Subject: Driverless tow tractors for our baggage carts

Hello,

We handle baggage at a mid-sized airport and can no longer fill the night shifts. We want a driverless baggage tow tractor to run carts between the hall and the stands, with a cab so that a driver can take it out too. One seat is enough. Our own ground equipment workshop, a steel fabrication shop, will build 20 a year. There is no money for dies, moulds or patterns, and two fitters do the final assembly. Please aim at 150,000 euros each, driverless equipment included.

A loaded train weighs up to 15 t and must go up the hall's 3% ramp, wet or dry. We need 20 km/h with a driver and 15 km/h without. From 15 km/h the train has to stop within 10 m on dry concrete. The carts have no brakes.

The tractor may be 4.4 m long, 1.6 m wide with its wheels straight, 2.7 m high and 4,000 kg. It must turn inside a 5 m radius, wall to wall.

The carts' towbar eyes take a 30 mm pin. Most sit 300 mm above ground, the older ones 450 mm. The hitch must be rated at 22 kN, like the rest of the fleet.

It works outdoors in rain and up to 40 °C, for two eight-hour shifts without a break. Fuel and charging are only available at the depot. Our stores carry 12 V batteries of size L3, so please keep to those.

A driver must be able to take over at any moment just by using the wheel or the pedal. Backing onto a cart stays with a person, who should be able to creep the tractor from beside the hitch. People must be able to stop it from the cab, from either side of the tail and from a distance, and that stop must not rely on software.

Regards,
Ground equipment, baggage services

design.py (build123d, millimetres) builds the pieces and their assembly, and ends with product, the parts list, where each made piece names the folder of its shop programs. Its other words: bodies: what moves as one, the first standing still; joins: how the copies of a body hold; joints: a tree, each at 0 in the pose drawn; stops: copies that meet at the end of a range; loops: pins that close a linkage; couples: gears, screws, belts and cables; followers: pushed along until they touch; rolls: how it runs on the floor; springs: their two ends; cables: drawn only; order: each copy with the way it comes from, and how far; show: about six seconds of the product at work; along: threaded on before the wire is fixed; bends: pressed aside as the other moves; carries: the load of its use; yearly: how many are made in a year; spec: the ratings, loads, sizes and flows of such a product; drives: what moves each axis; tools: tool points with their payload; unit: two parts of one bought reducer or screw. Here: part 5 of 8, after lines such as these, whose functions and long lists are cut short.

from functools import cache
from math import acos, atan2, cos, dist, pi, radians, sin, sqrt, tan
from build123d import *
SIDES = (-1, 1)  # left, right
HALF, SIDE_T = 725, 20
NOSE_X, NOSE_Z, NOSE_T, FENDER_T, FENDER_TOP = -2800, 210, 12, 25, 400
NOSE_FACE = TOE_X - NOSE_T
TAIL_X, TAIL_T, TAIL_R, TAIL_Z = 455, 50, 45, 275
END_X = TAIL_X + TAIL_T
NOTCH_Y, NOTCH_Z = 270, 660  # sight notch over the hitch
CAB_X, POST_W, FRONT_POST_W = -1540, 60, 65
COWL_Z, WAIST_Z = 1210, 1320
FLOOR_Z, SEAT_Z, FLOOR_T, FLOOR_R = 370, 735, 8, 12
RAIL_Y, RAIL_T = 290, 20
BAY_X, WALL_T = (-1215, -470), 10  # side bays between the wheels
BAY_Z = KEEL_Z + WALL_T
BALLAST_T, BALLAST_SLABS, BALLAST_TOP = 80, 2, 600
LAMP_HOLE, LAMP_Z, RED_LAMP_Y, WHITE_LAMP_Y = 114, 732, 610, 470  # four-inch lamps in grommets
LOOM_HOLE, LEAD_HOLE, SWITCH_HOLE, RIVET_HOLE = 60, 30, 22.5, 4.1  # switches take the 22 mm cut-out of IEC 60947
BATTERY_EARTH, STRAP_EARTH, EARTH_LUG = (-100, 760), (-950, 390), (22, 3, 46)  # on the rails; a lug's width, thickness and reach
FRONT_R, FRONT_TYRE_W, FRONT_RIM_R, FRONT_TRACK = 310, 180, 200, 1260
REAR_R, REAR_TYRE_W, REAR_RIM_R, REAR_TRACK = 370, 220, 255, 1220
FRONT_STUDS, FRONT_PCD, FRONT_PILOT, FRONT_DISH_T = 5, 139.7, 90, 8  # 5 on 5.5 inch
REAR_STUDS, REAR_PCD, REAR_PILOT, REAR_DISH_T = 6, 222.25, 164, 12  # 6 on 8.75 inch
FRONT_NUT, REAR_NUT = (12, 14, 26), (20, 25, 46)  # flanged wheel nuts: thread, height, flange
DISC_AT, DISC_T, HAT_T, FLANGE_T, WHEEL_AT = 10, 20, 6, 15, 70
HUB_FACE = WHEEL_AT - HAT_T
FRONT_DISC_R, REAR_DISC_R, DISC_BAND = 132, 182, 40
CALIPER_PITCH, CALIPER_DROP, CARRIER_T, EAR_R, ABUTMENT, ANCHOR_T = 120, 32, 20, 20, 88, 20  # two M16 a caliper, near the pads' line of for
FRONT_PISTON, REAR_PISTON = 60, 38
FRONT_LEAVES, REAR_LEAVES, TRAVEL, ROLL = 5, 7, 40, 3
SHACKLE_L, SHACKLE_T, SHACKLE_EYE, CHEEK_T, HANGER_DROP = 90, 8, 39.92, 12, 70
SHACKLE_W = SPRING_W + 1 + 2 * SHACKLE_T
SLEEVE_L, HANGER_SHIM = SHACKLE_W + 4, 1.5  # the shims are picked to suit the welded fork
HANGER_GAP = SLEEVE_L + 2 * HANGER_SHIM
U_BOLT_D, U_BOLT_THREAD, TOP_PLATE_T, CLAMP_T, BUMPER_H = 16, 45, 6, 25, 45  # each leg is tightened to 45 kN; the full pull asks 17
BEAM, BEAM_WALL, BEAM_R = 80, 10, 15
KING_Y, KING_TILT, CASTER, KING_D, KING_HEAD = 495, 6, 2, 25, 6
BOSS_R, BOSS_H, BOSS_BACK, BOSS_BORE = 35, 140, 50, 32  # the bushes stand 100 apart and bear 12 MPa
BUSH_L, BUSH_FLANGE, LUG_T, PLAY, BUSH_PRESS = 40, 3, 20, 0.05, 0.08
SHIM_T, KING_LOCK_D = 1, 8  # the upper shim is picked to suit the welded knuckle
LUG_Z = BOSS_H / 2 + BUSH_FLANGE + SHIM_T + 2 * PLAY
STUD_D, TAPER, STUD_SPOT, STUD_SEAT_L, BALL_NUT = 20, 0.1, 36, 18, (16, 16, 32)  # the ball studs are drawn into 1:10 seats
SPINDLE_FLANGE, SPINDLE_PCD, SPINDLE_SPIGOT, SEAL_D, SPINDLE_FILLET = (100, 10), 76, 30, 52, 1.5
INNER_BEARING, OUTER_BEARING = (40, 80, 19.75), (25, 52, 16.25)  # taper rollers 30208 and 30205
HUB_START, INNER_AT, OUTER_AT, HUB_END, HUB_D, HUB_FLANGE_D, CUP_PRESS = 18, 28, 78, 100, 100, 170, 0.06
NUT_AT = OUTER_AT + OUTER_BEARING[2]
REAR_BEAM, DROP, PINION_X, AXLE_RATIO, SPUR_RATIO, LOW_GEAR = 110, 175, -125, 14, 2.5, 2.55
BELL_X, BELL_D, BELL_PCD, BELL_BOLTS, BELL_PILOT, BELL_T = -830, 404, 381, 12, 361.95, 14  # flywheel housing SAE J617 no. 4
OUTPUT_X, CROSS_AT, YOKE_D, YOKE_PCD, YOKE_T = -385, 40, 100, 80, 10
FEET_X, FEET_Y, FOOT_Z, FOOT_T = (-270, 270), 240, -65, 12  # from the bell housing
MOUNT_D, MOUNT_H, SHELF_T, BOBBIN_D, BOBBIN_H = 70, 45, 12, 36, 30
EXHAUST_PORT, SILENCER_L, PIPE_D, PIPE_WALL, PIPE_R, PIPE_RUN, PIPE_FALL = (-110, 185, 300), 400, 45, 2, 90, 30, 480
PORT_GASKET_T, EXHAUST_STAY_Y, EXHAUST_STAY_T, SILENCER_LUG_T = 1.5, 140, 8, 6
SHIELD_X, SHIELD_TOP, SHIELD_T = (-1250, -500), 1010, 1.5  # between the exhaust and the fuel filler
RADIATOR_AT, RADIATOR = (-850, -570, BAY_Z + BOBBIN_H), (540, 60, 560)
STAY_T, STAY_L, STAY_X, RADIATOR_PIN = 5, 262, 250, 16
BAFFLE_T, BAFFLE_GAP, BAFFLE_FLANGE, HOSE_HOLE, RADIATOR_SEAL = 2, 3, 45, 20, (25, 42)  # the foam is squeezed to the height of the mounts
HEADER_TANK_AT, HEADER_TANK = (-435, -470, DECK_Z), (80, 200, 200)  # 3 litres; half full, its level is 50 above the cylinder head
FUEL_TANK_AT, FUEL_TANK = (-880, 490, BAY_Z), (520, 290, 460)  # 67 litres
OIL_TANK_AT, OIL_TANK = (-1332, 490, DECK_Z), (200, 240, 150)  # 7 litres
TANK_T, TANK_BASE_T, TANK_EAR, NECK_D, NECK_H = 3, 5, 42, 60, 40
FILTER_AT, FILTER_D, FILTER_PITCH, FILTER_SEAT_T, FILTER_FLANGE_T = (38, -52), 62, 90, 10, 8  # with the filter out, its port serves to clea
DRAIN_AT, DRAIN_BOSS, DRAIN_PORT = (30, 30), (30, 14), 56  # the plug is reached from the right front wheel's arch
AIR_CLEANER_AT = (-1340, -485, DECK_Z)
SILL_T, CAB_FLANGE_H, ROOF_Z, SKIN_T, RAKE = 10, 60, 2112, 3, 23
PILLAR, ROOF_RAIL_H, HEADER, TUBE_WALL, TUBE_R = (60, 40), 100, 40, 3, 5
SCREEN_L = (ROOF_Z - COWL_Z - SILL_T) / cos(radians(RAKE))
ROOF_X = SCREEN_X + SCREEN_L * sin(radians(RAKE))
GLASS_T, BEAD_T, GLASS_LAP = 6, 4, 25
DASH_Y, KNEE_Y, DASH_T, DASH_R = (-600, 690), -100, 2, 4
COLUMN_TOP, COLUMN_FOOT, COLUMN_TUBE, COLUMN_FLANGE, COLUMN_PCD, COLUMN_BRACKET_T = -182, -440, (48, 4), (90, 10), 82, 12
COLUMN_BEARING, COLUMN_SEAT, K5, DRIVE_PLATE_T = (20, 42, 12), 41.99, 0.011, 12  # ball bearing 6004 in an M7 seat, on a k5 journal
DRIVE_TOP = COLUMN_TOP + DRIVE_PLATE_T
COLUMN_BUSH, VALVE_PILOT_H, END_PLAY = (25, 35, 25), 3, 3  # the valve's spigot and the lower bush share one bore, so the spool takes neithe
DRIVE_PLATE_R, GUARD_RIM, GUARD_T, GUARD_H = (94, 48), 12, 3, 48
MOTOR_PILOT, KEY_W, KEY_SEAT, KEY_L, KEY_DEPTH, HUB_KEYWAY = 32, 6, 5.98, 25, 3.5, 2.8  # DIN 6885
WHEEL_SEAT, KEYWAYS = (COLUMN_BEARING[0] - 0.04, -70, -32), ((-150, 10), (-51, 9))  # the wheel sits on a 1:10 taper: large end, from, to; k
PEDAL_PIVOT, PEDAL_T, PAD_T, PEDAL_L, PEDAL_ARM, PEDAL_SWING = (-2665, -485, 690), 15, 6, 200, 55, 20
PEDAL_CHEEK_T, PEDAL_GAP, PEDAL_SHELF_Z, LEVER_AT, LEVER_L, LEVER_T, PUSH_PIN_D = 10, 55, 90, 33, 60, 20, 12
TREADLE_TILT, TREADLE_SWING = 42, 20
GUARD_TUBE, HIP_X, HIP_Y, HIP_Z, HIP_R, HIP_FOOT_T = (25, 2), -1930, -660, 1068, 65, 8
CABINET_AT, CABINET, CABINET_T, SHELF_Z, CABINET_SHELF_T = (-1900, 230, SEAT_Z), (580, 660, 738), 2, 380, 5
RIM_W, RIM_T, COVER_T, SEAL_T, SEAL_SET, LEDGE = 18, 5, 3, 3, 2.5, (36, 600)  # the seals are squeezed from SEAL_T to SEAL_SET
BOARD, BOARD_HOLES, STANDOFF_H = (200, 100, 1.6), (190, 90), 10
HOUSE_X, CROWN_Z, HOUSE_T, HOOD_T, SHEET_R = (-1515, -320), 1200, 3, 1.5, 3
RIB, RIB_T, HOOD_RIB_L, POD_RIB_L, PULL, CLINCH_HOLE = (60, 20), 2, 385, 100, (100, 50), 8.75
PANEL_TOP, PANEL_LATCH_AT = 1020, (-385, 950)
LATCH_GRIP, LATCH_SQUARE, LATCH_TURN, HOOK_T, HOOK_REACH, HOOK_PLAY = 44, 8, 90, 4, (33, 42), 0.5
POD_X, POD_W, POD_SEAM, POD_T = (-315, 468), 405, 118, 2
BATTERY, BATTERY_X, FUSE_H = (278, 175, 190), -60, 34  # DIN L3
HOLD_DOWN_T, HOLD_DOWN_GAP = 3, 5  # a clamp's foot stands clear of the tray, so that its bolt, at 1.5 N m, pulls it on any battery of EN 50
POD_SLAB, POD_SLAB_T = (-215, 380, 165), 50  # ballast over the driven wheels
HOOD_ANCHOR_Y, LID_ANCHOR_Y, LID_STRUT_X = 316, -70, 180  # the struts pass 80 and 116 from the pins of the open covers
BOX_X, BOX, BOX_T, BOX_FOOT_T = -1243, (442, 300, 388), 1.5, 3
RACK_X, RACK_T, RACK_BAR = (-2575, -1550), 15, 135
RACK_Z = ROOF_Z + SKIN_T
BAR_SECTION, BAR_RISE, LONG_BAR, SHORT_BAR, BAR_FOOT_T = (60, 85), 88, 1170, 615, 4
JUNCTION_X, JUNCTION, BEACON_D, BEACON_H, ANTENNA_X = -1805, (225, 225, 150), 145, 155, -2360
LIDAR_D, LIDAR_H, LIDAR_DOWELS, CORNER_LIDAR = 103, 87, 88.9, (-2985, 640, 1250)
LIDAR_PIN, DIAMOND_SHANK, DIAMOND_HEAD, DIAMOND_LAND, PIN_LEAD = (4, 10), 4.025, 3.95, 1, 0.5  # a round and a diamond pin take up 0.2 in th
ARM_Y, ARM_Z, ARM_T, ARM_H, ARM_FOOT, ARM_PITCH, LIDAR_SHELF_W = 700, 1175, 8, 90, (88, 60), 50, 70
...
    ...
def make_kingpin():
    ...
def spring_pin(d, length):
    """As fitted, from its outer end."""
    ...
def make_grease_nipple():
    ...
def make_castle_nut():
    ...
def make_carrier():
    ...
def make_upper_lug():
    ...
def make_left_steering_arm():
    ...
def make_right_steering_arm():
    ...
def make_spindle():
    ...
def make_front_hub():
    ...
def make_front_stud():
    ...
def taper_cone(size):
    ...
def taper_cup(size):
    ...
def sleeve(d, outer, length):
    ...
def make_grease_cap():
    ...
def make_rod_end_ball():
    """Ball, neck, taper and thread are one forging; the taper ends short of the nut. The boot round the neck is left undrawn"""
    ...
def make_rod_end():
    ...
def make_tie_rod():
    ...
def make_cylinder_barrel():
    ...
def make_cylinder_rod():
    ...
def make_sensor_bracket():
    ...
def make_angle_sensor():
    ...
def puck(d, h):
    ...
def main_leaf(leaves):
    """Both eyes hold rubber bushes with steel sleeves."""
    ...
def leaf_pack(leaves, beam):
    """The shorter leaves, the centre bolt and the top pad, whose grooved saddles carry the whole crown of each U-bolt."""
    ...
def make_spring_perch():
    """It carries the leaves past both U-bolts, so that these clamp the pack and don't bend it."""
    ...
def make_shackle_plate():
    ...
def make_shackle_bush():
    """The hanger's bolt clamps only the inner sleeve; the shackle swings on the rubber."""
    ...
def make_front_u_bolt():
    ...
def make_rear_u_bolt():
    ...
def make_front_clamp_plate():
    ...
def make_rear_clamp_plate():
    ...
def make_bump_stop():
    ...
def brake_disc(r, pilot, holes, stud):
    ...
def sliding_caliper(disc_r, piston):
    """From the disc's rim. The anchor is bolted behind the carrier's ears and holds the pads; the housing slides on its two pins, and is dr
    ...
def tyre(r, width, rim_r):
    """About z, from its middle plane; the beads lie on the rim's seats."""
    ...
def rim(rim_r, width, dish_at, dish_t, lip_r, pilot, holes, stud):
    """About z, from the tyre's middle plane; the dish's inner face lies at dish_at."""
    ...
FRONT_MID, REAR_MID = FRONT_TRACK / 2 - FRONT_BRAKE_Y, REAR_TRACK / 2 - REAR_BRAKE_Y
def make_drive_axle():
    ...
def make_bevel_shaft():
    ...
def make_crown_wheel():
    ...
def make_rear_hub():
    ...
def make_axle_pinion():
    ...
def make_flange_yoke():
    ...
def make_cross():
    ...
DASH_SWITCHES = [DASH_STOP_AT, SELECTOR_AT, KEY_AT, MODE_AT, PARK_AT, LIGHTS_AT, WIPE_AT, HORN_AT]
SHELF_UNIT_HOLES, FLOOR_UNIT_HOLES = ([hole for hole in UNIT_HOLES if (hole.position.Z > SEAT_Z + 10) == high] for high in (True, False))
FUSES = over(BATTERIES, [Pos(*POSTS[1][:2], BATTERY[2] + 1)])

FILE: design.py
def make_battery_tray():
    half = BATTERY[0] / 2 + PLAY + POD_T
    with BuildPart() as part:
        with BuildSketch(flank()):
            add(folded([(-half, 30), (-half, 0), (half, 0), (half, 30)], POD_T))
        extrude(amount=BATTERY[1] / 2 + 43, both=True)
        bore(over([Pos(-BATTERY_X, 0, 0)], CLAMP_HOLES, POD_T), CLEAR[8], POD_T)
    return part.part


def make_battery_clamp():
    half, height = BATTERY[1] / 2 + PLAY, BATTERY[2]
    with BuildPart() as part:
        with BuildSketch(across()):
            add(folded([(half - 35, height), (half, height), (half, HOLD_DOWN_GAP), (half + 42, HOLD_DOWN_GAP)], HOLD_DOWN_T))
        extrude(amount=40, both=True)
        bore(over([Pos(-BATTERY_X, 0, 0)], CLAMP_HOLES[1:], HOLD_DOWN_GAP + HOLD_DOWN_T), CLEAR[8], HOLD_DOWN_T)
    return part.part


# ---------------------------------------------------------------- roof rack, lights and sensors
def make_roof_rack():
    (front, rear), spine = RACK_X, JUNCTION[0] / 2 - 25
    with BuildPart() as part:
        with BuildSketch(Plane.XY.offset(RACK_Z)):
            panel(front, rear, -HALF, HALF, 20)
            for s in SIDES:
                panel(front + RACK_BAR, JUNCTION_X - 150, s * spine, s * (HALF - RACK_BAR), 30, CUT)
                panel(JUNCTION_X - 90, rear - 70, s * spine, s * (HALF - RACK_BAR), 30, CUT)
            disc((ROOF_PORT.position.X, 0), ROOF_SEAL[1] + 6, CUT)
        extrude(amount=RACK_T)
        bore(over(RACK_HOLES, lift=-SKIN_T) + over(BAR_FEET, [BAR_FOOT_HOLE]), 8, RACK_T)
        bore(over([JUNCTION_AT], JUNCTION_HOLES) + over([ANTENNA_AT], ANTENNA_HOLES), 6, RACK_T)
        bore(RACK_PORTS, LEAD_HOLE, RACK_T)
        bore(over(ROOF_CAMERAS, behind(CAMERA_HOLES, 0)), CLEAR[4], RACK_T)
    return part.part


def make_bar_foot():
    with BuildPart() as part:
        with BuildSketch(flank()):
            add(folded([(-42, 0), (BAR_FOOT_T, 0), (BAR_FOOT_T, BAR_RISE + 30)], BAR_FOOT_T, 4))
        extrude(amount=20, both=True)
        fillet(part.edges().filter_by(Axis.X).group_by(Axis.Z)[-1], 15)
        bore(over([BAR_FOOT_HOLE], lift=BAR_FOOT_T) + [at((BAR_FOOT_T, 0, BAR_RISE), AFT)], CLEAR[8], BAR_FOOT_T)
    return part.part


def light_bar(length):
    depth, height = BAR_SECTION
    with BuildPart() as part:
        with BuildSketch(across()):
            RectangleRounded(depth, height, 9)
            with Locations((-depth / 2, 0)), GridLocations(1, 14, 1, 5):
                Rectangle(20, 7, mode=CUT)  # cooling fins
        extrude(amount=length / 2, both=True)
        add(light_lens(length), mode=CUT)
        bore(bar_ends(length), 8, 16)
    return part.part


def light_lens(length):
    depth, height = BAR_SECTION
    with BuildPart() as part:
        block(22 - length / 2, length / 2 - 22, depth / 2 - 8, depth / 2 + 1, 13 - height / 2, height / 2 - 13)
        block(22 - length / 2, length / 2 - 22, depth / 2 - 8, depth / 2 - 4, 10 - height / 2, height / 2 - 10)  # lips in the housing's grooves
    return part.part


def make_junction_box():
    length, width, height = JUNCTION
    with BuildPart() as part:
        block(-length / 2, length / 2, -width / 2, width / 2, 0, height, 8)
        block(-length / 2 - 22, length / 2 + 22, -72, 72, 0, 4)
        bore(over(JUNCTION_HOLES, lift=4), CLEAR[6], 4)
        bore(over(BEACON_HOLES, lift=height), 4, 12)
    return part.part


def make_beacon_base():
    with BuildPart() as part:
        turned((0, 0), (BEACON_D / 2 + 14, 0), (BEACON_D / 2 + 14, 4), (BEACON_D / 2, 4), (BEACON_D / 2, 30), (0, 30))
        bore(over(BEACON_HOLES, lift=4), CLEAR[4], 4)
    return part.part


def make_beacon_lens():
    r = BEACON_D / 2
    with BuildPart() as part:
        turned((0, 30), (r - 1, 30), (r - 4, BEACON_H), (0, BEACON_H))
        fillet(part.edges().sort_by(Axis.Z)[-1], 14)
    return part.part


def make_antenna():
    with BuildPart() as part:
        turned((0, 0), (78, 0), (78, 4), (60, 4), (56, 22), (35, 36), (0, 40))
        bore(over(ANTENNA_HOLES, lift=4), CLEAR[6], 4)
    return part.part


def make_lidar_window():
    with BuildPart() as part:
        with Locations((0, 0, 20)):
            Cylinder(LIDAR_D / 2 - 1, LIDAR_H - 38, align=ON)
            Cylinder(LIDAR_D / 2 - 4, LIDAR_H - 38, align=ON, mode=CUT)
    return part.part


def make_lidar():
    r = LIDAR_D / 2
    with BuildPart() as part:
        turned((0, 0), (r, 0), (r, 20), (r - 4, 20), (r - 4, LIDAR_H - 18), (r, LIDAR_H - 18), (r, LIDAR_H - 4), (r - 4, LIDAR_H), (0, LIDAR_H))
        bore([at((0, 0, 0), DOWN)], QUARTER, 10)
        bore(behind(LIDAR_PINS, 0), 4.05, 7)
    return part.part


def make_diamond_pin():
    """It only clocks the lidar: the head's two lands stand across the line to the round dowel, and its flanks are relieved along it."""
    (d, length), shank, r, land = LIDAR_PIN, DIAMOND_SHANK / 2, DIAMOND_HEAD / 2, DIAMOND_LAND / 2
    corner = sqrt(r ** 2 - land ** 2)
    with BuildPart() as part:
        turned((0, 0), (shank - PIN_LEAD, 0), (shank, PIN_LEAD), (shank, BRACKET_T), (r, BRACKET_T), (r, length - PIN_LEAD), (r - PIN_LEAD, length), (0, length))
        with BuildSketch(Plane.XY.offset(BRACKET_T)):
            for s in SIDES:
                outline((-corner, s * land), (0, s * (land + corner * tan(radians(30)))), (corner, s * land), (corner, s * d), (-corner, s * d))
        extrude(amount=length - BRACKET_T, mode=CUT)
    return part.part


def make_nose_bracket():
    with BuildPart() as part:
        with BuildSketch(flank()):
            add(folded([(-BRACKET_T, -70), (-BRACKET_T, -BRACKET_T), (-135, -BRACKET_T)], -BRACKET_T, 6))
        extrude(amount=60, both=True)
        fillet(part.edges().filter_by(Axis.Z).group_by(Axis.X)[0], 40)
        bore(over(NOSE_BRACKET_HOLES, lift=BRACKET_T), CLEAR[8], BRACKET_T)
        bore(seen_from(NOSE_BRACKET, LIDARS[2:]), CLEAR[QUARTER], BRACKET_T)
        bore(seen_from(NOSE_BRACKET, over(LIDARS[2:], LIDAR_PINS)), 4, BRACKET_T)
    return part.part


def make_nose_guard():
    reach, width, t = NOSE_GUARD
    with BuildPart() as part:
        with BuildSketch() as face:
            outline((0, -width / 2), (0, width / 2), (-reach, width / 4), (-reach, -width / 4))
            fillet(face.vertices().group_by(Axis.X)[0], 40)
        extrude(amount=t)
    return part.part


def make_lidar_arm():
    width, height = ARM_FOOT
    with BuildPart() as part:
        with BuildSketch(Plane.XY.offset(-height / 2)):
            add(folded([(0, width), (0, 0), (-ARM_L, 0)], -ARM_T, 1.5 * ARM_T))
        extrude(amount=height, dir=UP)
        with BuildSketch(flank(ARM_T)):
            panel(-ARM_L - LIDAR_SHELF_W / 2, -30, -ARM_H / 2, ARM_H / 2, 5)
        extrude(amount=ARM_T)
        bore(over(ARM_FOOT_HOLES, lift=ARM_T), CLEAR[8], ARM_T)
        bore(ARM_HOLES, 6, ARM_T)
    return part.part


def make_lidar_shelf():
    leg, drop = CORNER_LIDAR[1] - ARM_Y - BRACKET_T, ARM_Z - ARM_H / 2 - CORNER_LIDAR[2]
    with BuildPart() as part:
        with BuildSketch(across()):
            add(folded([(leg, drop), (leg, 0), (LIDAR_D / 2 + 4, 0)], -BRACKET_T, 6))
        extrude(amount=LIDAR_SHELF_W / 2, both=True)
        fillet(part.edges().filter_by(Axis.Z).group_by(Axis.Y)[-1], 25)
        bore(seen_from(LIDARS[0], over(LIDAR_ARMS[:1], ARM_HOLES, BRACKET_T)), CLEAR[6], BRACKET_T)
        bore([HERE], CLEAR[QUARTER], BRACKET_T)
        bore(LIDAR_PINS, 4, BRACKET_T)
    return part.part


def make_camera_lens():
    r, root = LENS_D / 2, 20
    with BuildPart() as part:
        turned((0, root), (r + 2, root), (r + 2, root + 5), (r, root + 5), (r, LENS_REACH), (r - 2, LENS_REACH), (r - 4, LENS_REACH - 8), (0, LENS_REACH - 5), place=at((0, 0, LENS_Z), AFT))
    return part.part


def make_roof_camera():
    d, height = ROOF_CAMERA
    with BuildPart() as part:
        Cylinder(d / 2, height, align=ON)
        fillet(part.edges().sort_by(Axis.Z)[-1], 6)
        add(make_camera_lens(), mode=CUT)
        bore(CAMERA_HOLES, 4, 10)
    return part.part


def make_rear_camera():
    with BuildPart() as part:
        block(-24, 24, -24, 24, 0, 46, 4)
        rod((20, 0, 24), (48, 0, 24), 34)
        bore(CAMERA_HOLES, 4, 10)
    return part.part


def make_camera_arm():
    with BuildPart() as part:
        with BuildSketch(flank(BRACKET_T - NOTCH_Y)):
            outline(*SPUR)
        extrude(amount=BRACKET_T)
        with BuildSketch(Plane.XY.offset(SPUR[0][1])):
            add(folded([(END_X, -NOTCH_Y - 42), (END_X, BRACKET_T - NOTCH_Y), (SPUR[0][0], BRACKET_T - NOTCH_Y)], -BRACKET_T, 6))
        extrude(amount=SPUR[-1][1] - SPUR[0][1], dir=UP)
        bore(over(SPUR_HOLES, lift=BRACKET_T), CLEAR[8], BRACKET_T)
        bore(over([REAR_CAMERA], behind(CAMERA_HOLES, 0)), CLEAR[4], BRACKET_T)
    return part.part


def make_lamp_grommet():
    r = LAMP_HOLE / 2
    with BuildPart() as part:
        turned((r - 5.5, -22), (r - 1, -22), (r + 1.2, -18), (r + 1.2, 0), (r + 10, 0), (r + 9, 5), (r - 5.5, 8))
    return part.part


def lamp(dome):
    r = LAMP_HOLE / 2 - 4
    with BuildPart() as part:
        turned((0, -52), (12, -52), (12, -40), (r - 12, -36), (r, -22), (r, 8), (r - 8, 8 + dome / 2), (r - 30, 8 + 0.9 * dome), (0, 8 + dome))
    return part.part


def make_sounder():
    with BuildPart() as part:
        turned((0, -8), (4, -8), (4, 0), (14, 0), (42, 14), (42, 40), (20, 48), (0, 48))
    return part.part


# ---------------------------------------------------------------- standard parts
def shank(m, length):
    turned((0, -length), (m / 2 - 0.6, -length), (m / 2, 0.6 - length), (m / 2, 0), (0, 0))


def hexagon(m, height):
    flats = HEX[m][0]
    corner, edge = flats / 2 / cos(radians(30)), flats * 0.062
    with BuildPart() as part:
        with BuildSketch():
            RegularPolygon(flats / 2, 6, major_radius=False)
        extrude(amount=height)
        turned((0, 0), (flats / 2 - 0.01, 0), (corner + 0.01, edge), (corner + 0.01, height - edge), (flats / 2 - 0.01, height), (0, height), mode=Mode.INTERSECT)
    return part.part


@cache
def hex_bolt(m, length):
    with BuildPart() as part:
        add(hexagon(m, HEX[m][1]))
        shank(m, length)
    return part.part


@cache
def hex_nut(m, height=0):
    height = height or HEX[m][2]
    with BuildPart() as part:
        add(hexagon(m, height))
        bore([Pos(0, 0, height)], m, height)
    return part.part


@cache
def lock_nut(m):
    flats, _, height = HEX[m]
    with BuildPart() as part:
        add(hex_nut(m))
        turned((m / 2, height), (0.47 * flats, height), (0.4 * flats, height + 0.3 * m), (m / 2, height + 0.3 * m))  # nylon insert
    return part.part


def make_clinch_nut():
    with BuildPart() as part:
        turned((3, -0.9), (CLINCH_HOLE / 2, -0.9), (CLINCH_HOLE / 2, 0), (5.5, 0), (5.5, 4), (3, 4))
    return part.part


def wheel_nut(m, height, flange):
    with BuildPart() as part:
        add(hexagon(m, height))
        turned((0, 0), (flange / 2, 0), (flange / 2, m / 5), (HEX[m][0] / 2 - 1, m / 2.5), (0, m / 2.5))
        bore([Pos(0, 0, height)], m, height)
    return part.part


@cache
def button_screw(m, length):
    d, height = BUTTON[m]
    with BuildPart() as part:
        turned((0, 0), (d / 2, 0), (d / 2, 0.15 * height), (0.45 * d, 0.4 * height), (0.21 * d, height), (0, height))
        shank(m, length)
        with BuildSketch(Plane.XY.offset(height)):
            RegularPolygon(0.3 * m, 6, major_radius=False)
        extrude(amount=-0.55 * height, mode=CUT)
    return part.part


def cap_screw(m, length):
    with BuildPart() as part:
        turned((0, 0), (0.75 * m, 0), (0.75 * m, 0.9 * m), (0.65 * m, m), (0, m))
        shank(m, length)
        with BuildSketch(Plane.XY.offset(m)):
            RegularPolygon(7 / 16 * m, 6, major_radius=False)
        extrude(amount=-0.55 * m, mode=CUT)
    return part.part


def set_screw(m, length):
    with BuildPart() as part:
        shank(m, length)
        with BuildSketch():
            RegularPolygon(m / 4, 6, major_radius=False)
        extrude(amount=-0.4 * m, mode=CUT)
    return part.part


def rivet(grip):
    with BuildPart() as part:
        head = [(0, 2.4), (1.5, 2.05), (2.8, 1.1), (3.5, 0), (2, 0)]
        turned(*head, *[(r, -grip - z) for r, z in head[::-1]])
    return part.part


# ---------------------------------------------------------------- where the copies stand
PLACES = {
    # frame
    "Side plate": [Pos(0, s * (HALF - SIDE_T / 2), 0) for s in SIDES],
    "Cab side": [Pos(0, s * (HALF - SIDE_T / 2), 0) for s in SIDES],
    "Skirt": SKIRTS,
    "Front bumper": [HERE],
    "Nose plate": [HERE],
    "Nose guard": [Pos(x, 0, z) for x, z in zip((NOSE_X, NOSE_FACE), NOSE_GUARD_Z)],
    "Tail plate": [HERE],
    "Frame rail": [Pos(0, s * (RAIL_Y + RAIL_T / 2), 0) for s in SIDES],
    "Cab floor": [HERE],
    "Bulkhead": [HERE],
    "Waist rail": [HERE],
    "Left deck": [HERE],
    "Right deck": [HERE],
    "Bay wall": [Pos(x, 0, 0) * Rot(0, 0, turn) for turn in (180, 0) for x in (BAY_X[0] + WALL_T / 2, BAY_X[1] - WALL_T / 2)],
    "Left bay floor": [HERE],
    "Right bay floor": [HERE],
    "Trough floor": [HERE],
    "Mount shelf": [mount * Rot(0, 0, 180 * (mount.position.Y < 0)) for mount in MOUNTS],
    "Hanger block": HANGERS,
    "Hanger cheek": over(HANGERS, lift=HANGER_GAP / 2),
    "Column bracket": [HERE],
    "Pivot cheek": [PEDAL],
    "Servo cheek": [SERVO],
    "Master shelf": [MASTER],
    "Ballast slab": [Pos(TAIL_X - k * BALLAST_T, 0, 0) for k in range(BALLAST_SLABS)],
    "Ballast bolt": over(BALLAST_HOLES, lift=BALLAST_SLABS * BALLAST_T),
    # hitch
    "Hitch flange": [HERE],
    "Hitch box": [Pos(END_X + HITCH_FLANGE[2], 0, HITCH_Z)],
    "Hitch end": [HERE],
    "Hitch box bolt": over(HITCH_HOLES, lift=HITCH_FLANGE[2]),
    "Jaw back": [HERE],
    "Bottom jaw": [Pos(HITCH_X + PIN_REACH, 0, JAWS_Z[0])],
    "Jaw": [Pos(HITCH_X + PIN_REACH, 0, z) for z in JAWS_Z[1:]],
    "Jaw post": [Pos(HITCH_X + PIN_REACH - 55, 0, JAWS_Z[2] + JAW_T / 2)],
    "Jaw bolt": over(JAW_HOLES, lift=JAW_T),
    "Hitch pin": [PIN_FOOT],
    "Pin handle": [Pos(PIN_FOOT.position.X, 0, PIN_TOP + HANDLE_D / 2)],
    "Hitch clip": [PIN_FOOT * CLIP],
    # steer axle
    "Axle beam": [FRONT_AXLE],
    "Kingpin boss": KINGS_OUT,
    "Cylinder lug": [CYLINDER_LUG],
    "Spring perch": SPRINGS[:2],
    "Kingpin bush": BUSHES,
    "Kingpin seal": BUSHES,
    "Carrier": CARRIERS,
    "Upper lug": KINGS_OUT,
    "Left steering arm": STEERING_ARMS[:1],
    "Right steering arm": STEERING_ARMS[1:],
    "Kingpin": KINGS,
    "Kingpin lock": over(KINGS, [KING_LOCK], 35 - BOSS_R),
    "Kingpin shim": over(KINGS, [Pos(0, 0, 0), at((0, 0, 0), DOWN)], BOSS_H / 2 + BUSH_FLANGE + PLAY),
    "Grease nipple": over(KINGS_OUT, [NIPPLE]),
    "Spindle": FRONT_ENDS,
    "Spindle bolt": over(FRONT_ENDS, SPINDLE_HOLES, SPINDLE_FLANGE[1]),
    "Front hub": FRONT_ENDS,
    "Inner bearing cone": over(FRONT_ENDS, lift=INNER_AT),
    "Inner bearing cup": over(FRONT_ENDS, lift=INNER_AT),
    "Outer bearing cone": behind(FRONT_ENDS, -NUT_AT),
    "Outer bearing cup": behind(FRONT_ENDS, -NUT_AT),
    "Hub seal": over(FRONT_ENDS, lift=HUB_START + 1),
    "Spindle washer": over(FRONT_ENDS, lift=NUT_AT),
    "Spindle nut": over(FRONT_ENDS, lift=NUT_AT + 3),
    "Spindle lock": over(FRONT_ENDS, SPINDLE_LOCKS[:1]),
    "Grease cap": over(FRONT_ENDS, lift=HUB_END),
    "Front stud": behind(over(FRONT_ENDS, FRONT_STUD_HOLES, HUB_FACE), FLANGE_T),
    "Rod end ball": BALLS,
    "Rod end": ROD_ENDS,
    "Rod end nut": behind(ROD_ENDS, -ROD_SEAT),
    "Ball nut": behind(STUD_SEATS, STUD_SEAT_L),
    "Tie rod": over(ROD_ENDS[:1], lift=ROD_SEAT),
    "Cylinder barrel": over(ROD_ENDS[3:], lift=ROD_SEAT),
    "Cylinder rod": over(ROD_ENDS[2:3], lift=ROD_SEAT),
    "Sensor magnet": over(KINGS[1:], lift=LUG_Z + LUG_T + KING_HEAD),
    "Sensor bracket": [FRONT_AXLE],
    "Sensor bracket screw": over([FRONT_AXLE], SENSOR_FOOT_HOLES, SKIN_T),
    "Angle sensor": over(KINGS[1:], lift=SENSOR_Z),
    "Angle sensor screw": over(KINGS[1:], SENSOR_HOLES, SENSOR_Z + SKIN_T),
    # springs
    "Front spring": SPRINGS[:2],
    "Front leaf pack": SPRINGS[:2],
    "Rear spring": SPRINGS[2:],
    "Rear leaf pack": SPRINGS[2:],
    "Front U-bolt": [place * Rot(0, 0, 90) for place in U_BOLTS[:4]],
    "Rear U-bolt": [place * Rot(0, 0, 90) for place in U_BOLTS[4:]],
    "Front clamp plate": CLAMPS[:2],
    "Rear clamp plate": CLAMPS[2:],
    "U-bolt nut": U_NUTS,
    "Shackle plate": over(SHACKLES, [Pos(0, 0, s * (SHACKLE_W - SHACKLE_T) / 2) for s in SIDES]),
    "Shackle bush": HANGERS[4:],
    "Hanger shim": over(HANGERS, [Pos(0, 0, -HANGER_GAP / 2), Pos(0, 0, SLEEVE_L / 2)]),
    "Hanger bolt": HANGER_BOLTS,
    "Hanger nut": behind(HANGER_BOLTS, CHEEK_T + HANGER_GAP + RAIL_T),
    "Shackle bolt": over(SHACKLES, lift=SHACKLE_W / 2),
    "Shackle nut": behind(SHACKLES, SHACKLE_W / 2),
    "Bump stop": BUMPERS,
    # brakes and wheels
    "Front disc": FRONT_ENDS,
    "Rear disc": REAR_ENDS,
    "Caliper": CALIPERS[:2],
    "Rear caliper": CALIPERS[2:],
    "Caliper bolt": over(CALIPERS, CALIPER_HOLES, ANCHOR_T),
    "Front rim": over(FRONT_ENDS, lift=FRONT_MID),
    "Front tyre": over(FRONT_ENDS, lift=FRONT_MID),
    "Front wheel nut": over(FRONT_ENDS, FRONT_STUD_HOLES, WHEEL_AT + FRONT_DISH_T),
    "Rear rim": over(REAR_ENDS, lift=REAR_MID),
    "Rear tyre": over(REAR_ENDS, lift=REAR_MID),
    "Rear wheel nut": over(REAR_ENDS, REAR_STUD_HOLES, WHEEL_AT + REAR_DISH_T),
    # drive line
    "Drive axle": [REAR_AXLE],
    "Rear hub": REAR_ENDS,
    "Axle pinion": YOKES[1:],
    "Bevel shaft": [REAR_AXLE * at((0, 0, 0), AFT)],
    "Crown wheel": [REAR_AXLE * at((0, 0, 0), RIGHT)],
    "Flange yoke": YOKES,
    "Cross": CROSSES,
    "Slip yoke": [CROSSES[0] * Rot(0, 0, 90)],
    "Stub yoke": [CROSSES[1] * Rot(0, 0, 90)],
    "Yoke bolt": over(YOKES, YOKE_HOLES, YOKE_T),
    "Engine": [POWER],
    "Crankshaft": [POWER],
    "Transmission": [POWER],
    "Torque converter": [POWER],
    "Output flange": YOKES[:1],
    "Bell bolt": over([POWER], BELL_HOLES, BELL_T),
    "Earth lug": EARTHS,
    "Earth washer": over(EARTHS, lift=EARTH_LUG[1]),
    "Earth bolt": over(EARTHS, lift=EARTH_LUG[1] + 2),
    "Engine mount": MOUNTS,
    "Mount lower bolt": behind(MOUNTS, SHELF_T),
    "Mount upper bolt": over([POWER], FEET, FOOT_T),
    "Silencer": [SILENCER],
    "Silencer bolt": over([SILENCER], PORT_HOLES, 10),
    "Tail pipe": [Pos(spot(SILENCER, 0, 0, SILENCER_L))],
    "Port gasket": [POWER * PORT],
    "Exhaust stay": [POWER],
    "Exhaust stay bolt": over([POWER], GEARBOX_BOSSES, EXHAUST_STAY_T),
    "Pipe clamp": [POWER * PIPE_CLAMP],
    "Exhaust bolt": over([POWER], SILENCER_LUG_HOLES, SILENCER_LUG_T) + over([POWER], [PIPE_CLAMP_HOLE], EXHAUST_STAY_T),
    "Heat shield": [HERE],
    "Shield bolt": over(SHIELD_HOLES, lift=SHIELD_T),
    "Radiator": [Pos(*RADIATOR_AT)],
    "Cooling fan": [Pos(*RADIATOR_AT) * at((0, RADIATOR[1] / 2, RADIATOR[2] / 2), RIGHT)],
    "Oil cooler": [Pos(*RADIATOR_AT)],
    "Radiator screw": over([Pos(*RADIATOR_AT)], FAN_HOLES + COOLER_HOLES, 4),
    "Radiator mount": over([Pos(*RADIATOR_AT)], RADIATOR_FEET, -BOBBIN_H),
    "Radiator lower bolt": behind(over([Pos(*RADIATOR_AT)], RADIATOR_FEET), BOBBIN_H + WALL_T),
    "Radiator upper bolt": over([Pos(*RADIATOR_AT)], RADIATOR_FEET, 6),
    "Radiator stay": STAYS,
    "Stay grommet": over(STAYS, lift=STAY_T),
    "Stay bolt": over(STAYS, STAY_HOLES, STAY_T),

    "Radiator seal": [Pos(RADIATOR_AT[0], BAFFLE_Y + RADIATOR_SEAL[0] / 2, BAY_Z)],
    "Radiator baffle": [HERE],
    "Baffle bolt": over(BAFFLE_HOLES, lift=BAFFLE_T),
    "Hose grommet": BAFFLE_PORTS,
    "Header tank": [Pos(*HEADER_TANK_AT)],
    "Header tank bolt": over([Pos(*HEADER_TANK_AT)], HEADER_TANK_HOLES, 6),
    "Air cleaner": [Pos(*AIR_CLEANER_AT)],
    "Air cleaner bolt": over([Pos(*AIR_CLEANER_AT)], AIR_CLEANER_FEET, 6),
    "Fuel tank base": [TANKS[0][0]],
    "Fuel tank shell": [TANKS[0][0]],
    "Fuel tank side": [TANKS[0][0] * Pos(0, s * (FUEL_TANK[1] - TANK_T) / 2, TANK_BASE_T) for s in SIDES],
    "Oil tank base": [TANKS[1][0]],
    "Oil tank shell": [TANKS[1][0]],
    "Oil tank side": [TANKS[1][0] * Pos(0, s * (OIL_TANK[1] - TANK_T) / 2, TANK_BASE_T) for s in SIDES],
    "Filler neck": [place * neck_at(size) for place, size in TANKS],
    "Filler cap": [place * neck_at(size) * Pos(0, 0, NECK_H) for place, size in TANKS],
    "Fuel pickup": [TANKS[0][0] * union_at(FUEL_TANK)],
    "Oil pickup": [TANKS[1][0] * union_at(OIL_TANK)],
    "Filter seat": [TANKS[1][0] * FILTER_PORT],
    "Return filter": [OIL_FILTER],
    "Filter bolt": over([OIL_FILTER], FILTER_HOLES, FILTER_FLANGE_T),
    "Drain boss": [DRAIN],
    "Drain plug": over([DRAIN], lift=DRAIN_BOSS[1]),
    "Tank bolt": over(TANK_HOLES, lift=TANK_BASE_T),
    # cab
    "Front sill": [Pos(NOSE_X, 0, COWL_Z)],
    "Rear sill": [Pos(RAIL_END_X, 0, WAIST_Z)],
    "Cab flange": CAB_FLANGES,
    "Front pillar": A_PILLARS,
    "Rear pillar": B_PILLARS,
    "Roof rail": ROOF_RAILS,
    "Header": [Pos(x, 0, ROOF_Z - HEADER / 2) for x in (ROOF_X + HEADER / 2 + 2, CAB_X - SKIN_T - PILLAR[0] / 2)],
    "Roof": [HERE],
    "Screen frame": [SCREEN_FACE * Pos(0, SCREEN_L / 2, 0)],
    "Rear wall": [HERE],
    "Screen bead": [SCREEN_FACE * Pos(0, SCREEN_L / 2, SKIN_T)],
    "Windscreen": [WINDSCREEN],
    "Window bead": [WINDOW_FACE],
    "Rear window": over([WINDOW_FACE], lift=BEAD_T),
    "Wiper motor": [WIPER],
    "Wiper spindle": over([WIPER], lift=-29.95),
    "Wiper nut": over([WIPER], lift=GLASS_T),
    "Wiper arm": [WIPER],
    "Blanking plug": PLUGS,
    "Front cab screw": FRONT_CAB_SCREWS,
    "Rear cab screw": REAR_CAB_SCREWS,
    "Cab shim": over(CAB_FLANGES[1:], CAB_FLANGE_HOLES),
    # driver's place
    "Dash": [HERE],
    "Left dash cheek": [Pos(0, DASH_Y[0] + DASH_T / 2, 0)],
    "Right dash cheek": [Pos(0, DASH_Y[1] - DASH_T / 2, 0)],
    "Dash screw": over(DASH_HOLES, lift=DASH_T),
    "Dash plug": [FILLER_PORT],
    "Dash blank": DASH_BLANKS,
    "Display": [DISPLAY_AT],
    "Display screw": behind(over([DISPLAY_AT], DISPLAY_HOLES), DASH_T),
    "Stop button": [DASH_STOP_AT, *POD_STOPS],
    "Selector": [SELECTOR_AT],
    "Key switch": [KEY_AT, MODE_AT],
    "Parking switch": [PARK_AT],
    "Rotary switch": [LIGHTS_AT, WIPE_AT],
    "Horn button": [HORN_AT],
    "Inching button": INCH_BUTTONS,
    "Isolator": ISOLATORS,
    "Switch nut": behind(DASH_SWITCHES, DASH_T) + behind([*POD_STOPS, *INCH_BUTTONS, *ISOLATORS], POD_T),
    "Column tube": [COLUMN_FLANGES[0] * Pos(0, 0, COLUMN_FLANGE[1])],
    "Column flange": COLUMN_FLANGES,
    "Column bush": [COLUMN_FLANGES[0] * Pos(0, 0, VALVE_PILOT_H + 0.5)],
    "Steering valve": [VALVE],
    "Valve spool": [VALVE],
    "Column foot bolt": over(COLUMN_FLANGES[:1], COLUMN_HOLES, COLUMN_FLANGE[1]),
    "Column shaft": [COLUMN],
    "Drive plate": [COLUMN * Pos(0, 0, DRIVE_TOP)],
    "Drive plate bolt": behind(over(COLUMN_FLANGES[1:], COLUMN_HOLES), 0),
    "Column bearing inner": [COLUMN * Pos(0, 0, COLUMN_TOP)],
    "Column bearing outer": [COLUMN * Pos(0, 0, COLUMN_TOP)],
    "Bearing washer": over([COLUMN], RETAINER_HOLES, DRIVE_TOP),
    "Bearing screw": over([COLUMN], RETAINER_HOLES, DRIVE_TOP + 1.6),
    "Key": [COLUMN * at((r - KEY_DEPTH, 0, z), AFT, UP) for z, r in KEYWAYS],
    "Column gear": [COLUMN],
    "Gear screw": [COLUMN * GEAR_SCREW * Pos(0, 0, 20.5 - GEAR_HUB_R)],
    "Steering motor": [MOTOR],
    "Steering motor shaft": [PINION],
    "Motor screw": over([MOTOR], MOTOR_HOLES, DRIVE_PLATE_T),
    "Motor pinion": [PINION],
    "Pinion screw": [PINION * PINION_SCREW * Pos(0, 0, 0.5)],
    "Gear guard": [COLUMN * Pos(0, 0, DRIVE_TOP)],
    "Guard screw": over([COLUMN], GUARD_HOLES, DRIVE_TOP + GUARD_T),
    "Steering wheel": [COLUMN],
    "Wheel washer": [COLUMN * Pos(0, 0, WHEEL_SEAT[2] + 1)],
    "Wheel nut": [COLUMN * Pos(0, 0, WHEEL_SEAT[2] + 6)],
    "Brake pedal": [PEDAL * Pos(0, 0, PEDAL_AT)],
    "Pedal pad": [PEDAL * at((-PEDAL_HALF, -PEDAL_L, PEDAL_AT + PEDAL_T / 2), FORE, UP)],
    "Pedal bush": behind([PEDAL], -PEDAL_AT),
    "Pedal pin": [PEDAL],
    "Pedal nut": behind([PEDAL], PEDAL_CHEEK_T),
    "Brake servo": [SERVO],
    "Brake servo shaft": [PEDAL * Rot(180, 0, 0)],
    "Servo bolt": over([SERVO], SERVO_HOLES, 8),
    "Servo lever": [PEDAL * Pos(0, 0, LEVER_AT)],
    "Lever screw": over([PEDAL * Pos(0, 0, LEVER_AT)], LEVER_SCREWS),
    "Push pin": [PEDAL * Pos(*PUSH_PIN_AT, LEVER_AT + LEVER_T - 50)],
    "Master cylinder": [MASTER],
    "Push rod": [MASTER * Pos(0, 0, PEDAL_HALF - PEDAL_SHELF_Z - WALL_T)],
    "Master bolt": over([MASTER], MASTER_HOLES, 12),
    "Proportioning valve": [BRAKE_VALVE],
    "Brake switch": [BRAKE_SWITCH],
    "Treadle": [TREADLE],
    "Treadle plate": [TREADLE * Pos(TREADLE_HEEL.position) * Rot(0, TREADLE_TILT, 0)],
    "Treadle bolt": over([TREADLE], TREADLE_HOLES, 5),
    "Seat": [SEAT],
    "Seat bolt": behind(over([SEAT], SEAT_HOLES), FLOOR_T),
    "Hip guard": HIP_FEET[:1],
    "Hip guard foot": HIP_FEET,
    "Hip guard screw": over(HIP_FEET, HIP_FOOT_HOLES, HIP_FOOT_T),
    "Monitor stand": [HERE],
    "Monitor": [MONITOR_FACE],
    "Monitor screw": over([MONITOR_FACE], VESA_HOLES, BRACKET_T),
    "Stand bolt": over(STAND_HOLES, lift=BRACKET_T),
    # cabinet
    "Cabinet front": [CABINET_FOOT],
    "Cabinet back": [CABINET_FOOT],
    "Cabinet bolt": over([CABINET_FLOOR], CABINET_HOLES),
    "Cabinet shelf": [CABINET_FOOT],
    "Left cabinet wall": [CABINET_FOOT],
    "Right cabinet wall": [CABINET_FOOT],
    "Shelf ledge": LEDGES,
    "Cabinet rim": over([CABINET_RIM], lift=-RIM_T),
    "Cabinet seal": [CABINET_RIM],
    "Cabinet lid": over([CABINET_RIM], lift=SEAL_SET),
    "Hatch nut": behind(over([HATCH_FACE], HATCH_HOLES), CABINET_T),
    "Hatch seal": [HATCH_FACE],
    "Fuse hatch": over([HATCH_FACE], lift=SEAL_SET),
    "Hatch screw": over([HATCH_FACE], HATCH_HOLES, SEAL_SET + COVER_T),
    "Cabinet screw": SHELF_SCREWS + over([CABINET_RIM], RIM_HOLES, SEAL_SET + COVER_T),
    "Computer": [UNITS["Computer"][0]],
    "Network switch": [UNITS["Network switch"][0]],
    "Safety relay": [UNITS["Safety relay"][0]],
    "Motor controller": [UNITS["Motor controller"][0]],
    "Power unit": [UNITS["Power unit"][0]],
    "Fuse box": [UNITS["Fuse box"][0]],
    "Inertial unit": [UNITS["Inertial unit"][0]],
    "Shelf unit screw": over(SHELF_UNIT_HOLES, lift=3),
    "Floor unit screw": over(FLOOR_UNIT_HOLES, lift=3),
    "Standoff": STANDOFFS,
    "Interface board": [BOARD_AT],
    "Board screw": over(STANDOFFS, lift=STANDOFF_H + BOARD[2]),
    "Cable bush": [FRONT_PORT, REAR_PORT, SIDE_PORT, SHELF_PORTS[0], SPINE_PORT, ROOF_PORT, *over(PODS, [POD_PORT], POD_T), *FLOOR_PORTS, BULKHEAD_PORT, in_rail(1, -1), in_rail(1, 1), *BAY_PORTS, SHELF_PORTS[1]],
    "Lead grommet": [in_rail(0, -1), in_rail(3, -1), in_rail(0, 1), in_rail(2, 1), *NOSE_PORTS, *RACK_PORTS],
    "Loom box": LOOM_BOXES[:2],
    "Tail box": LOOM_BOXES[2:],
    "Loom box screw": over(LOOM_BOXES[:2], LOOM_BOX_HOLES, 3) + over(LOOM_BOXES[2:], TAIL_BOX_HOLES, 3),
    # engine house
    "House wall": HOUSE_WALLS,
    "Spine": [HERE],
    "Spine nut": behind(over(BOX_FEET, BOX_FOOT_HOLES) + over([LOUVRED_BOX], CHILLER_HOLES), HOUSE_T),
    "House bolt": over(HOUSE_WALLS, HOUSE_HOLES, HOUSE_T),
    "Left panel": [HERE],
    "Right panel": [HERE],
    "Panel bolt": over(PANEL_HOLES, lift=HOUSE_T),
    "Latch body": LATCHES,
    "Latch spindle": LATCHES,
    "Latch nut": behind(LATCHES[:2], HOUSE_T) + behind(LATCHES[2:], POD_T),
    "Latch hook": HOOKS,
    "Latch screw": behind(LATCHES, LATCH_GRIP + HOOK_T),
    "Strut bracket": STRUT_BRACKETS,
    "Lid bracket": LID_BRACKETS,
    "Strut bracket bolt": over(STRUT_BRACKETS + LID_BRACKETS, STRUT_BRACKET_HOLES, BRACKET_T),
    "Ball stud": ANCHOR_STUDS[:2] + COVER_STUDS[:2],
    "Strut rod": STRUT_RODS[:2],
    "Strut tube": STRUT_TUBES[:2],
    "Lid ball stud": ANCHOR_STUDS[2:] + COVER_STUDS[2:],
    "Lid strut rod": STRUT_RODS[2:],
    "Lid strut tube": STRUT_TUBES[2:],
    "Hood former": [Pos(PANEL_LATCH_AT[0], 0, 0) * Rot(0, 0, 90 - 90 * s) for s in SIDES],
    "Hood": HOODS,
    "Hood rib": over(HINGES[:4], lift=-HOOD_T),
    "Hinge base": HINGES,
    "Hinge leaf": HINGES,
    "Spine rivet": over(HINGES[:4], FIXED_RIVETS),
    "Hood rivet": over(HINGES[:4], MOVING_RIVETS),
    "Pod rivet": over(HINGES[4:], FIXED_RIVETS),
    "Lid rivet": over(HINGES[4:], MOVING_RIVETS),
    "Box wrap": over([LOUVRED_BOX], ring(0, 2), BOX_FOOT_T),
    "Box top": over([LOUVRED_BOX], lift=BOX_FOOT_T + BOX[2]),
    "Box foot": BOX_FEET,
    "Box partition": [LOUVRED_BOX],
    "Cooler seal": [LOUVRED_BOX],
    "Box screw": over(BOX_FEET, BOX_FOOT_HOLES, BOX_FOOT_T),
    "Computer cooler": [LOUVRED_BOX],
    "Cooler screw": over([LOUVRED_BOX], CHILLER_HOLES, 3),
    # pods
    "Left pod": PODS[:1],
    "Right pod": PODS[1:],
    "Pod bolt": over(PODS, POD_HOLES, POD_T),
    "Left lid wrap": PODS[:1],
    "Right lid wrap": PODS[1:],
    "Inner lid cheek": [pod * Pos(0, -s * (POD_W - POD_T) / 2, 0) for pod, s in zip(PODS, SIDES)],
    "Outer lid cheek": [pod * Pos(0, s * (POD_W - POD_T) / 2, 0) for pod, s in zip(PODS, SIDES)],
    "Pod rib": over(HINGES[4:], [Rot(0, 0, 180)], -POD_T) + over(HINGES[4:], lift=-POD_T),
    "Lid pull": [pod * pull for pod, pull in zip(PODS, PULLS)],
    "Pull rivet": [pod * pull * hole for pod, pull in zip(PODS, PULLS) for hole in PULL_RIVETS],
    "Lid lug": [pod * Pos(LID_STRUT_X - BRACKET_T / 2, 0, 0) * Rot(0, 0, 90 - 90 * s) for pod, s in zip(PODS, SIDES)],
    "Lid keeper": KEEPERS,
    "Keeper bolt": over(KEEPERS, KEEPER_HOLES, BRACKET_T),
    "Pod slab": over(PODS, lift=POD_T),
    "Pod slab bolt": over(PODS, POD_SLAB_HOLES, POD_T + POD_SLAB_T),
    "Battery tray": over(BATTERIES, lift=-POD_T),
    "Battery": BATTERIES,
    "Battery clamp": over(BATTERIES, ring(0, 2)),
    "Clamp bolt": over(PODS, CLAMP_HOLES, POD_SLAB_T + 2 * POD_T + HOLD_DOWN_GAP + HOLD_DOWN_T),
    "Main fuse": FUSES[:1],
    "Kit fuse": FUSES[1:],
    # roof, lights and sensors
    "Roof rack": [HERE],
    "Rack bolt": RACK_HOLES,
    "Roof seal": [ROOF_PORT],
    "Bar foot": BAR_FEET,
    "Bar foot screw": over(BAR_FEET, [BAR_FOOT_HOLE], BAR_FOOT_T),
    "Long light bar": LONG_BARS,
    "Long lens": LONG_BARS,
    "Short light bar": SHORT_BARS,
    "Short lens": SHORT_BARS,
    "Bar end screw": over(BAR_FEET, [at((BAR_FOOT_T, 0, BAR_RISE), AFT)]),
    "Junction box": [JUNCTION_AT],
    "Antenna": [ANTENNA_AT],
    "Roof unit screw": over([JUNCTION_AT], JUNCTION_HOLES, 4) + over([ANTENNA_AT], ANTENNA_HOLES, 4),
    "Beacon base": [BEACON_AT],
    "Beacon lens": [BEACON_AT],
    "Beacon screw": over([BEACON_AT], BEACON_HOLES, 4),
    "Lidar": LIDARS,
    "Lidar window": LIDARS,
    "Lidar dowel": over(LIDARS, LIDAR_PINS[:1], -BRACKET_T),
    "Diamond pin": over(LIDARS, LIDAR_PINS[1:], -BRACKET_T),
    "Lidar screw": behind(LIDARS, BRACKET_T),
    "Lidar arm": LIDAR_ARMS,
    "Lidar arm bolt": over(LIDAR_ARMS, ARM_FOOT_HOLES, ARM_T),
    "Lidar shelf": LIDARS[:2],
    "Lidar shelf screw": over(LIDAR_ARMS, ARM_HOLES, BRACKET_T),
    "Nose bracket": [NOSE_BRACKET],
    "Nose bracket bolt": over([NOSE_BRACKET], NOSE_BRACKET_HOLES, BRACKET_T),
    "Roof camera": ROOF_CAMERAS,
    "Camera lens": ROOF_CAMERAS,
    "Rear camera": [REAR_CAMERA],
    "Roof camera screw": over(ROOF_CAMERAS, CAMERA_HOLES, RACK_T),
    "Camera arm": [HERE],
    "Rear camera screw": over([REAR_CAMERA], CAMERA_HOLES, BRACKET_T),
    "Camera arm bolt": over(SPUR_HOLES, lift=BRACKET_T),
    "Lamp grommet": LAMPS,
    "Tail lamp": LAMPS[:2],
    "Reversing lamp": LAMPS[2:4],
    "Headlamp": LAMPS[4:],
    "Horn": SOUNDERS[:1],
    "Reversing alarm": SOUNDERS[1:],
}


def placed(name, piece):
    return [place * piece for place in PLACES[name]]


if __name__ == "__main__":
    assembly = Compound(children=[
        *placed("Side plate", make_side_plate()),  # Side plate
        *placed("Cab side", make_cab_side()),  # Cab side
        *placed("Skirt", make_skirt()),  # Skirt
        *placed("Front bumper", make_front_bumper()),  # Front bumper
        *placed("Nose plate", make_nose_plate()),  # Nose plate
        *placed("Nose guard", make_nose_guard()),  # Nose guard
        *placed("Tail plate", make_tail_plate()),  # Tail plate
        *placed("Frame rail", make_frame_rail()),  # Frame rail
        *placed("Cab floor", make_cab_floor()),  # Cab floor
        *placed("Bulkhead", make_bulkhead()),  # Bulkhead
        *placed("Waist rail", make_waist_rail()),  # Waist rail
        *placed("Left deck", make_left_deck()),  # Left deck
        *placed("Right deck", make_right_deck()),  # Right deck
        *placed("Bay wall", make_bay_wall()),  # Bay wall
        *placed("Left bay floor", make_left_bay_floor()),  # Left bay floor
        *placed("Right bay floor", make_right_bay_floor()),  # Right bay floor
        *placed("Trough floor", make_trough_floor()),  # Trough floor
        *placed("Mount shelf", make_mount_shelf()),  # Mount shelf
        *placed("Hanger block", make_hanger_block()),  # Hanger block
        *placed("Hanger cheek", make_hanger_cheek()),  # Hanger cheek
        *placed("Column bracket", make_column_bracket()),  # Column bracket
        *placed("Pivot cheek", make_pivot_cheek()),  # Pivot cheek
        *placed("Servo cheek", make_servo_cheek()),  # Servo cheek
        *placed("Master shelf", make_master_shelf()),  # Master shelf
        *placed("Ballast slab", make_ballast_slab()),  # Ballast slab
        *placed("Ballast bolt", hex_bolt(20, 190)),  # Ballast bolt
        *placed("Hitch flange", make_hitch_flange()),  # Hitch flange
        *placed("Hitch box", make_hitch_box()),  # Hitch box
        *placed("Hitch end", make_hitch_end()),  # Hitch end
        *placed("Hitch box bolt", hex_bolt(16, 50)),  # Hitch box bolt
        *placed("Jaw back", make_jaw_back()),  # Jaw back
        *placed("Bottom jaw", make_bottom_jaw()),  # Bottom jaw
        *placed("Jaw", make_jaw()),  # Jaw
        *placed("Jaw post", make_jaw_post()),  # Jaw post
        *placed("Jaw bolt", hex_bolt(20, 45)),  # Jaw bolt
        *placed("Hitch pin", make_hitch_pin()),  # Hitch pin
        *placed("Pin handle", make_pin_handle()),  # Pin handle
        *placed("Hitch clip", make_hitch_clip()),  # Hitch clip
        *placed("Axle beam", make_axle_beam()),  # Axle beam
        *placed("Kingpin boss", make_kingpin_boss()),  # Kingpin boss
        *placed("Cylinder lug", make_cylinder_lug()),  # Cylinder lug
        *placed("Spring perch", make_spring_perch()),  # Spring perch
        *placed("Kingpin bush", make_kingpin_bush()),  # Kingpin bush
        *placed("Kingpin seal", make_kingpin_seal()),  # Kingpin seal
        *placed("Carrier", make_carrier()),  # Carrier
        *placed("Upper lug", make_upper_lug()),  # Upper lug
        *placed("Left steering arm", make_left_steering_arm()),  # Left steering arm
        *placed("Right steering arm", make_right_steering_arm()),  # Right steering arm
        *placed("Kingpin", make_kingpin()),  # Kingpin
        *placed("Kingpin lock", spring_pin(KING_LOCK_D, 70)),  # Kingpin lock

        *placed("Kingpin shim", sleeve(KING_D + 0.1, 42, SHIM_T)),  # Kingpin shim
        *placed("Grease nipple", make_grease_nipple()),  # Grease nipple
        *placed("Spindle", make_spindle()),  # Spindle
        *placed("Spindle bolt", hex_bolt(10, 25)),  # Spindle bolt
        *placed("Front hub", make_front_hub()),  # Front hub
        *placed("Inner bearing cone", taper_cone(INNER_BEARING)),  # Inner bearing cone
        *placed("Inner bearing cup", taper_cup(INNER_BEARING)),  # Inner bearing cup
        *placed("Outer bearing cone", taper_cone(OUTER_BEARING)),  # Outer bearing cone
        *placed("Outer bearing cup", taper_cup(OUTER_BEARING)),  # Outer bearing cup
        *placed("Hub seal", sleeve(SEAL_D, INNER_BEARING[1], 8)),  # Hub seal
        *placed("Spindle washer", sleeve(21, 37, 3)),  # Spindle washer
        *placed("Spindle nut", make_castle_nut()),  # Spindle nut
        *placed("Spindle lock", spring_pin(4, 36)),  # Spindle lock
        *placed("Grease cap", make_grease_cap()),  # Grease cap
        *placed("Front stud", make_front_stud()),  # Front stud
        *placed("Rod end ball", make_rod_end_ball()),  # Rod end ball
        *placed("Rod end", make_rod_end()),  # Rod end
        *placed("Rod end nut", hex_nut(16)),  # Rod end nut
        *placed("Ball nut", wheel_nut(*BALL_NUT)),  # Ball nut
        *placed("Tie rod", make_tie_rod()),  # Tie rod
        *placed("Cylinder barrel", make_cylinder_barrel()),  # Cylinder barrel
        *placed("Cylinder rod", make_cylinder_rod()),  # Cylinder rod
        *placed("Sensor magnet", puck(6, 3)),  # Sensor magnet
        *placed("Sensor bracket", make_sensor_bracket()),  # Sensor bracket
        *placed("Sensor bracket screw", button_screw(6, 10)),  # Sensor bracket screw
        *placed("Angle sensor", make_angle_sensor()),  # Angle sensor
        *placed("Angle sensor screw", button_screw(4, 10)),  # Angle sensor screw
        *placed("Front spring", main_leaf(FRONT_LEAVES)),  # Front spring
        *placed("Front leaf pack", leaf_pack(FRONT_LEAVES, BEAM)),  # Front leaf pack
        *placed("Rear spring", main_leaf(REAR_LEAVES)),  # Rear spring
        *placed("Rear leaf pack", leaf_pack(REAR_LEAVES, REAR_BEAM)),  # Rear leaf pack
        *placed("Front U-bolt", make_front_u_bolt()),  # Front U-bolt
        *placed("Rear U-bolt", make_rear_u_bolt()),  # Rear U-bolt
        *placed("Front clamp plate", make_front_clamp_plate()),  # Front clamp plate
        *placed("Rear clamp plate", make_rear_clamp_plate()),  # Rear clamp plate
        *placed("U-bolt nut", lock_nut(U_BOLT_D)),  # U-bolt nut
        *placed("Shackle plate", make_shackle_plate()),  # Shackle plate
        *placed("Shackle bush", make_shackle_bush()),  # Shackle bush
        *placed("Hanger shim", sleeve(17, 30, HANGER_SHIM)),  # Hanger shim
        *placed("Hanger bolt", hex_bolt(16, 140)),  # Hanger bolt
        *placed("Hanger nut", lock_nut(16)),  # Hanger nut
        *placed("Shackle bolt", hex_bolt(16, 100)),  # Shackle bolt
        *placed("Shackle nut", lock_nut(16)),  # Shackle nut
        *placed("Bump stop", make_bump_stop()),  # Bump stop
        *placed("Front disc", brake_disc(FRONT_DISC_R, FRONT_PILOT, FRONT_STUD_HOLES, 12)),  # Front disc
        *placed("Rear disc", brake_disc(REAR_DISC_R, REAR_PILOT, REAR_STUD_HOLES, 20)),  # Rear disc
        *placed("Caliper", sliding_caliper(FRONT_DISC_R, FRONT_PISTON)),  # Caliper
        *placed("Rear caliper", sliding_caliper(REAR_DISC_R, REAR_PISTON)),  # Rear caliper
        *placed("Caliper bolt", cap_screw(16, 40)),  # Caliper bolt
        *placed("Front rim", rim(FRONT_RIM_R, FRONT_TYRE_W, WHEEL_AT - FRONT_MID, FRONT_DISH_T, 172, FRONT_PILOT, FRONT_STUD_HOLES, 12)),  # Front rim
        *placed("Front tyre", tyre(FRONT_R, FRONT_TYRE_W, FRONT_RIM_R)),  # Front tyre
        *placed("Front wheel nut", wheel_nut(*FRONT_NUT)),  # Front wheel nut
        *placed("Rear rim", rim(REAR_RIM_R, REAR_TYRE_W, WHEEL_AT - REAR_MID, REAR_DISH_T, 196, REAR_PILOT, REAR_STUD_HOLES, 20)),  # Rear rim
        *placed("Rear tyre", tyre(REAR_R, REAR_TYRE_W, REAR_RIM_R)),  # Rear tyre
        *placed("Rear wheel nut", wheel_nut(*REAR_NUT)),  # Rear wheel nut
        *placed("Drive axle", make_drive_axle()),  # Drive axle
        *placed("Rear hub", make_rear_hub()),  # Rear hub
        *placed("Axle pinion", make_axle_pinion()),  # Axle pinion
        *placed("Bevel shaft", make_bevel_shaft()),  # Bevel shaft
        *placed("Crown wheel", make_crown_wheel()),  # Crown wheel
        *placed("Flange yoke", make_flange_yoke()),  # Flange yoke
        *placed("Cross", make_cross()),  # Cross
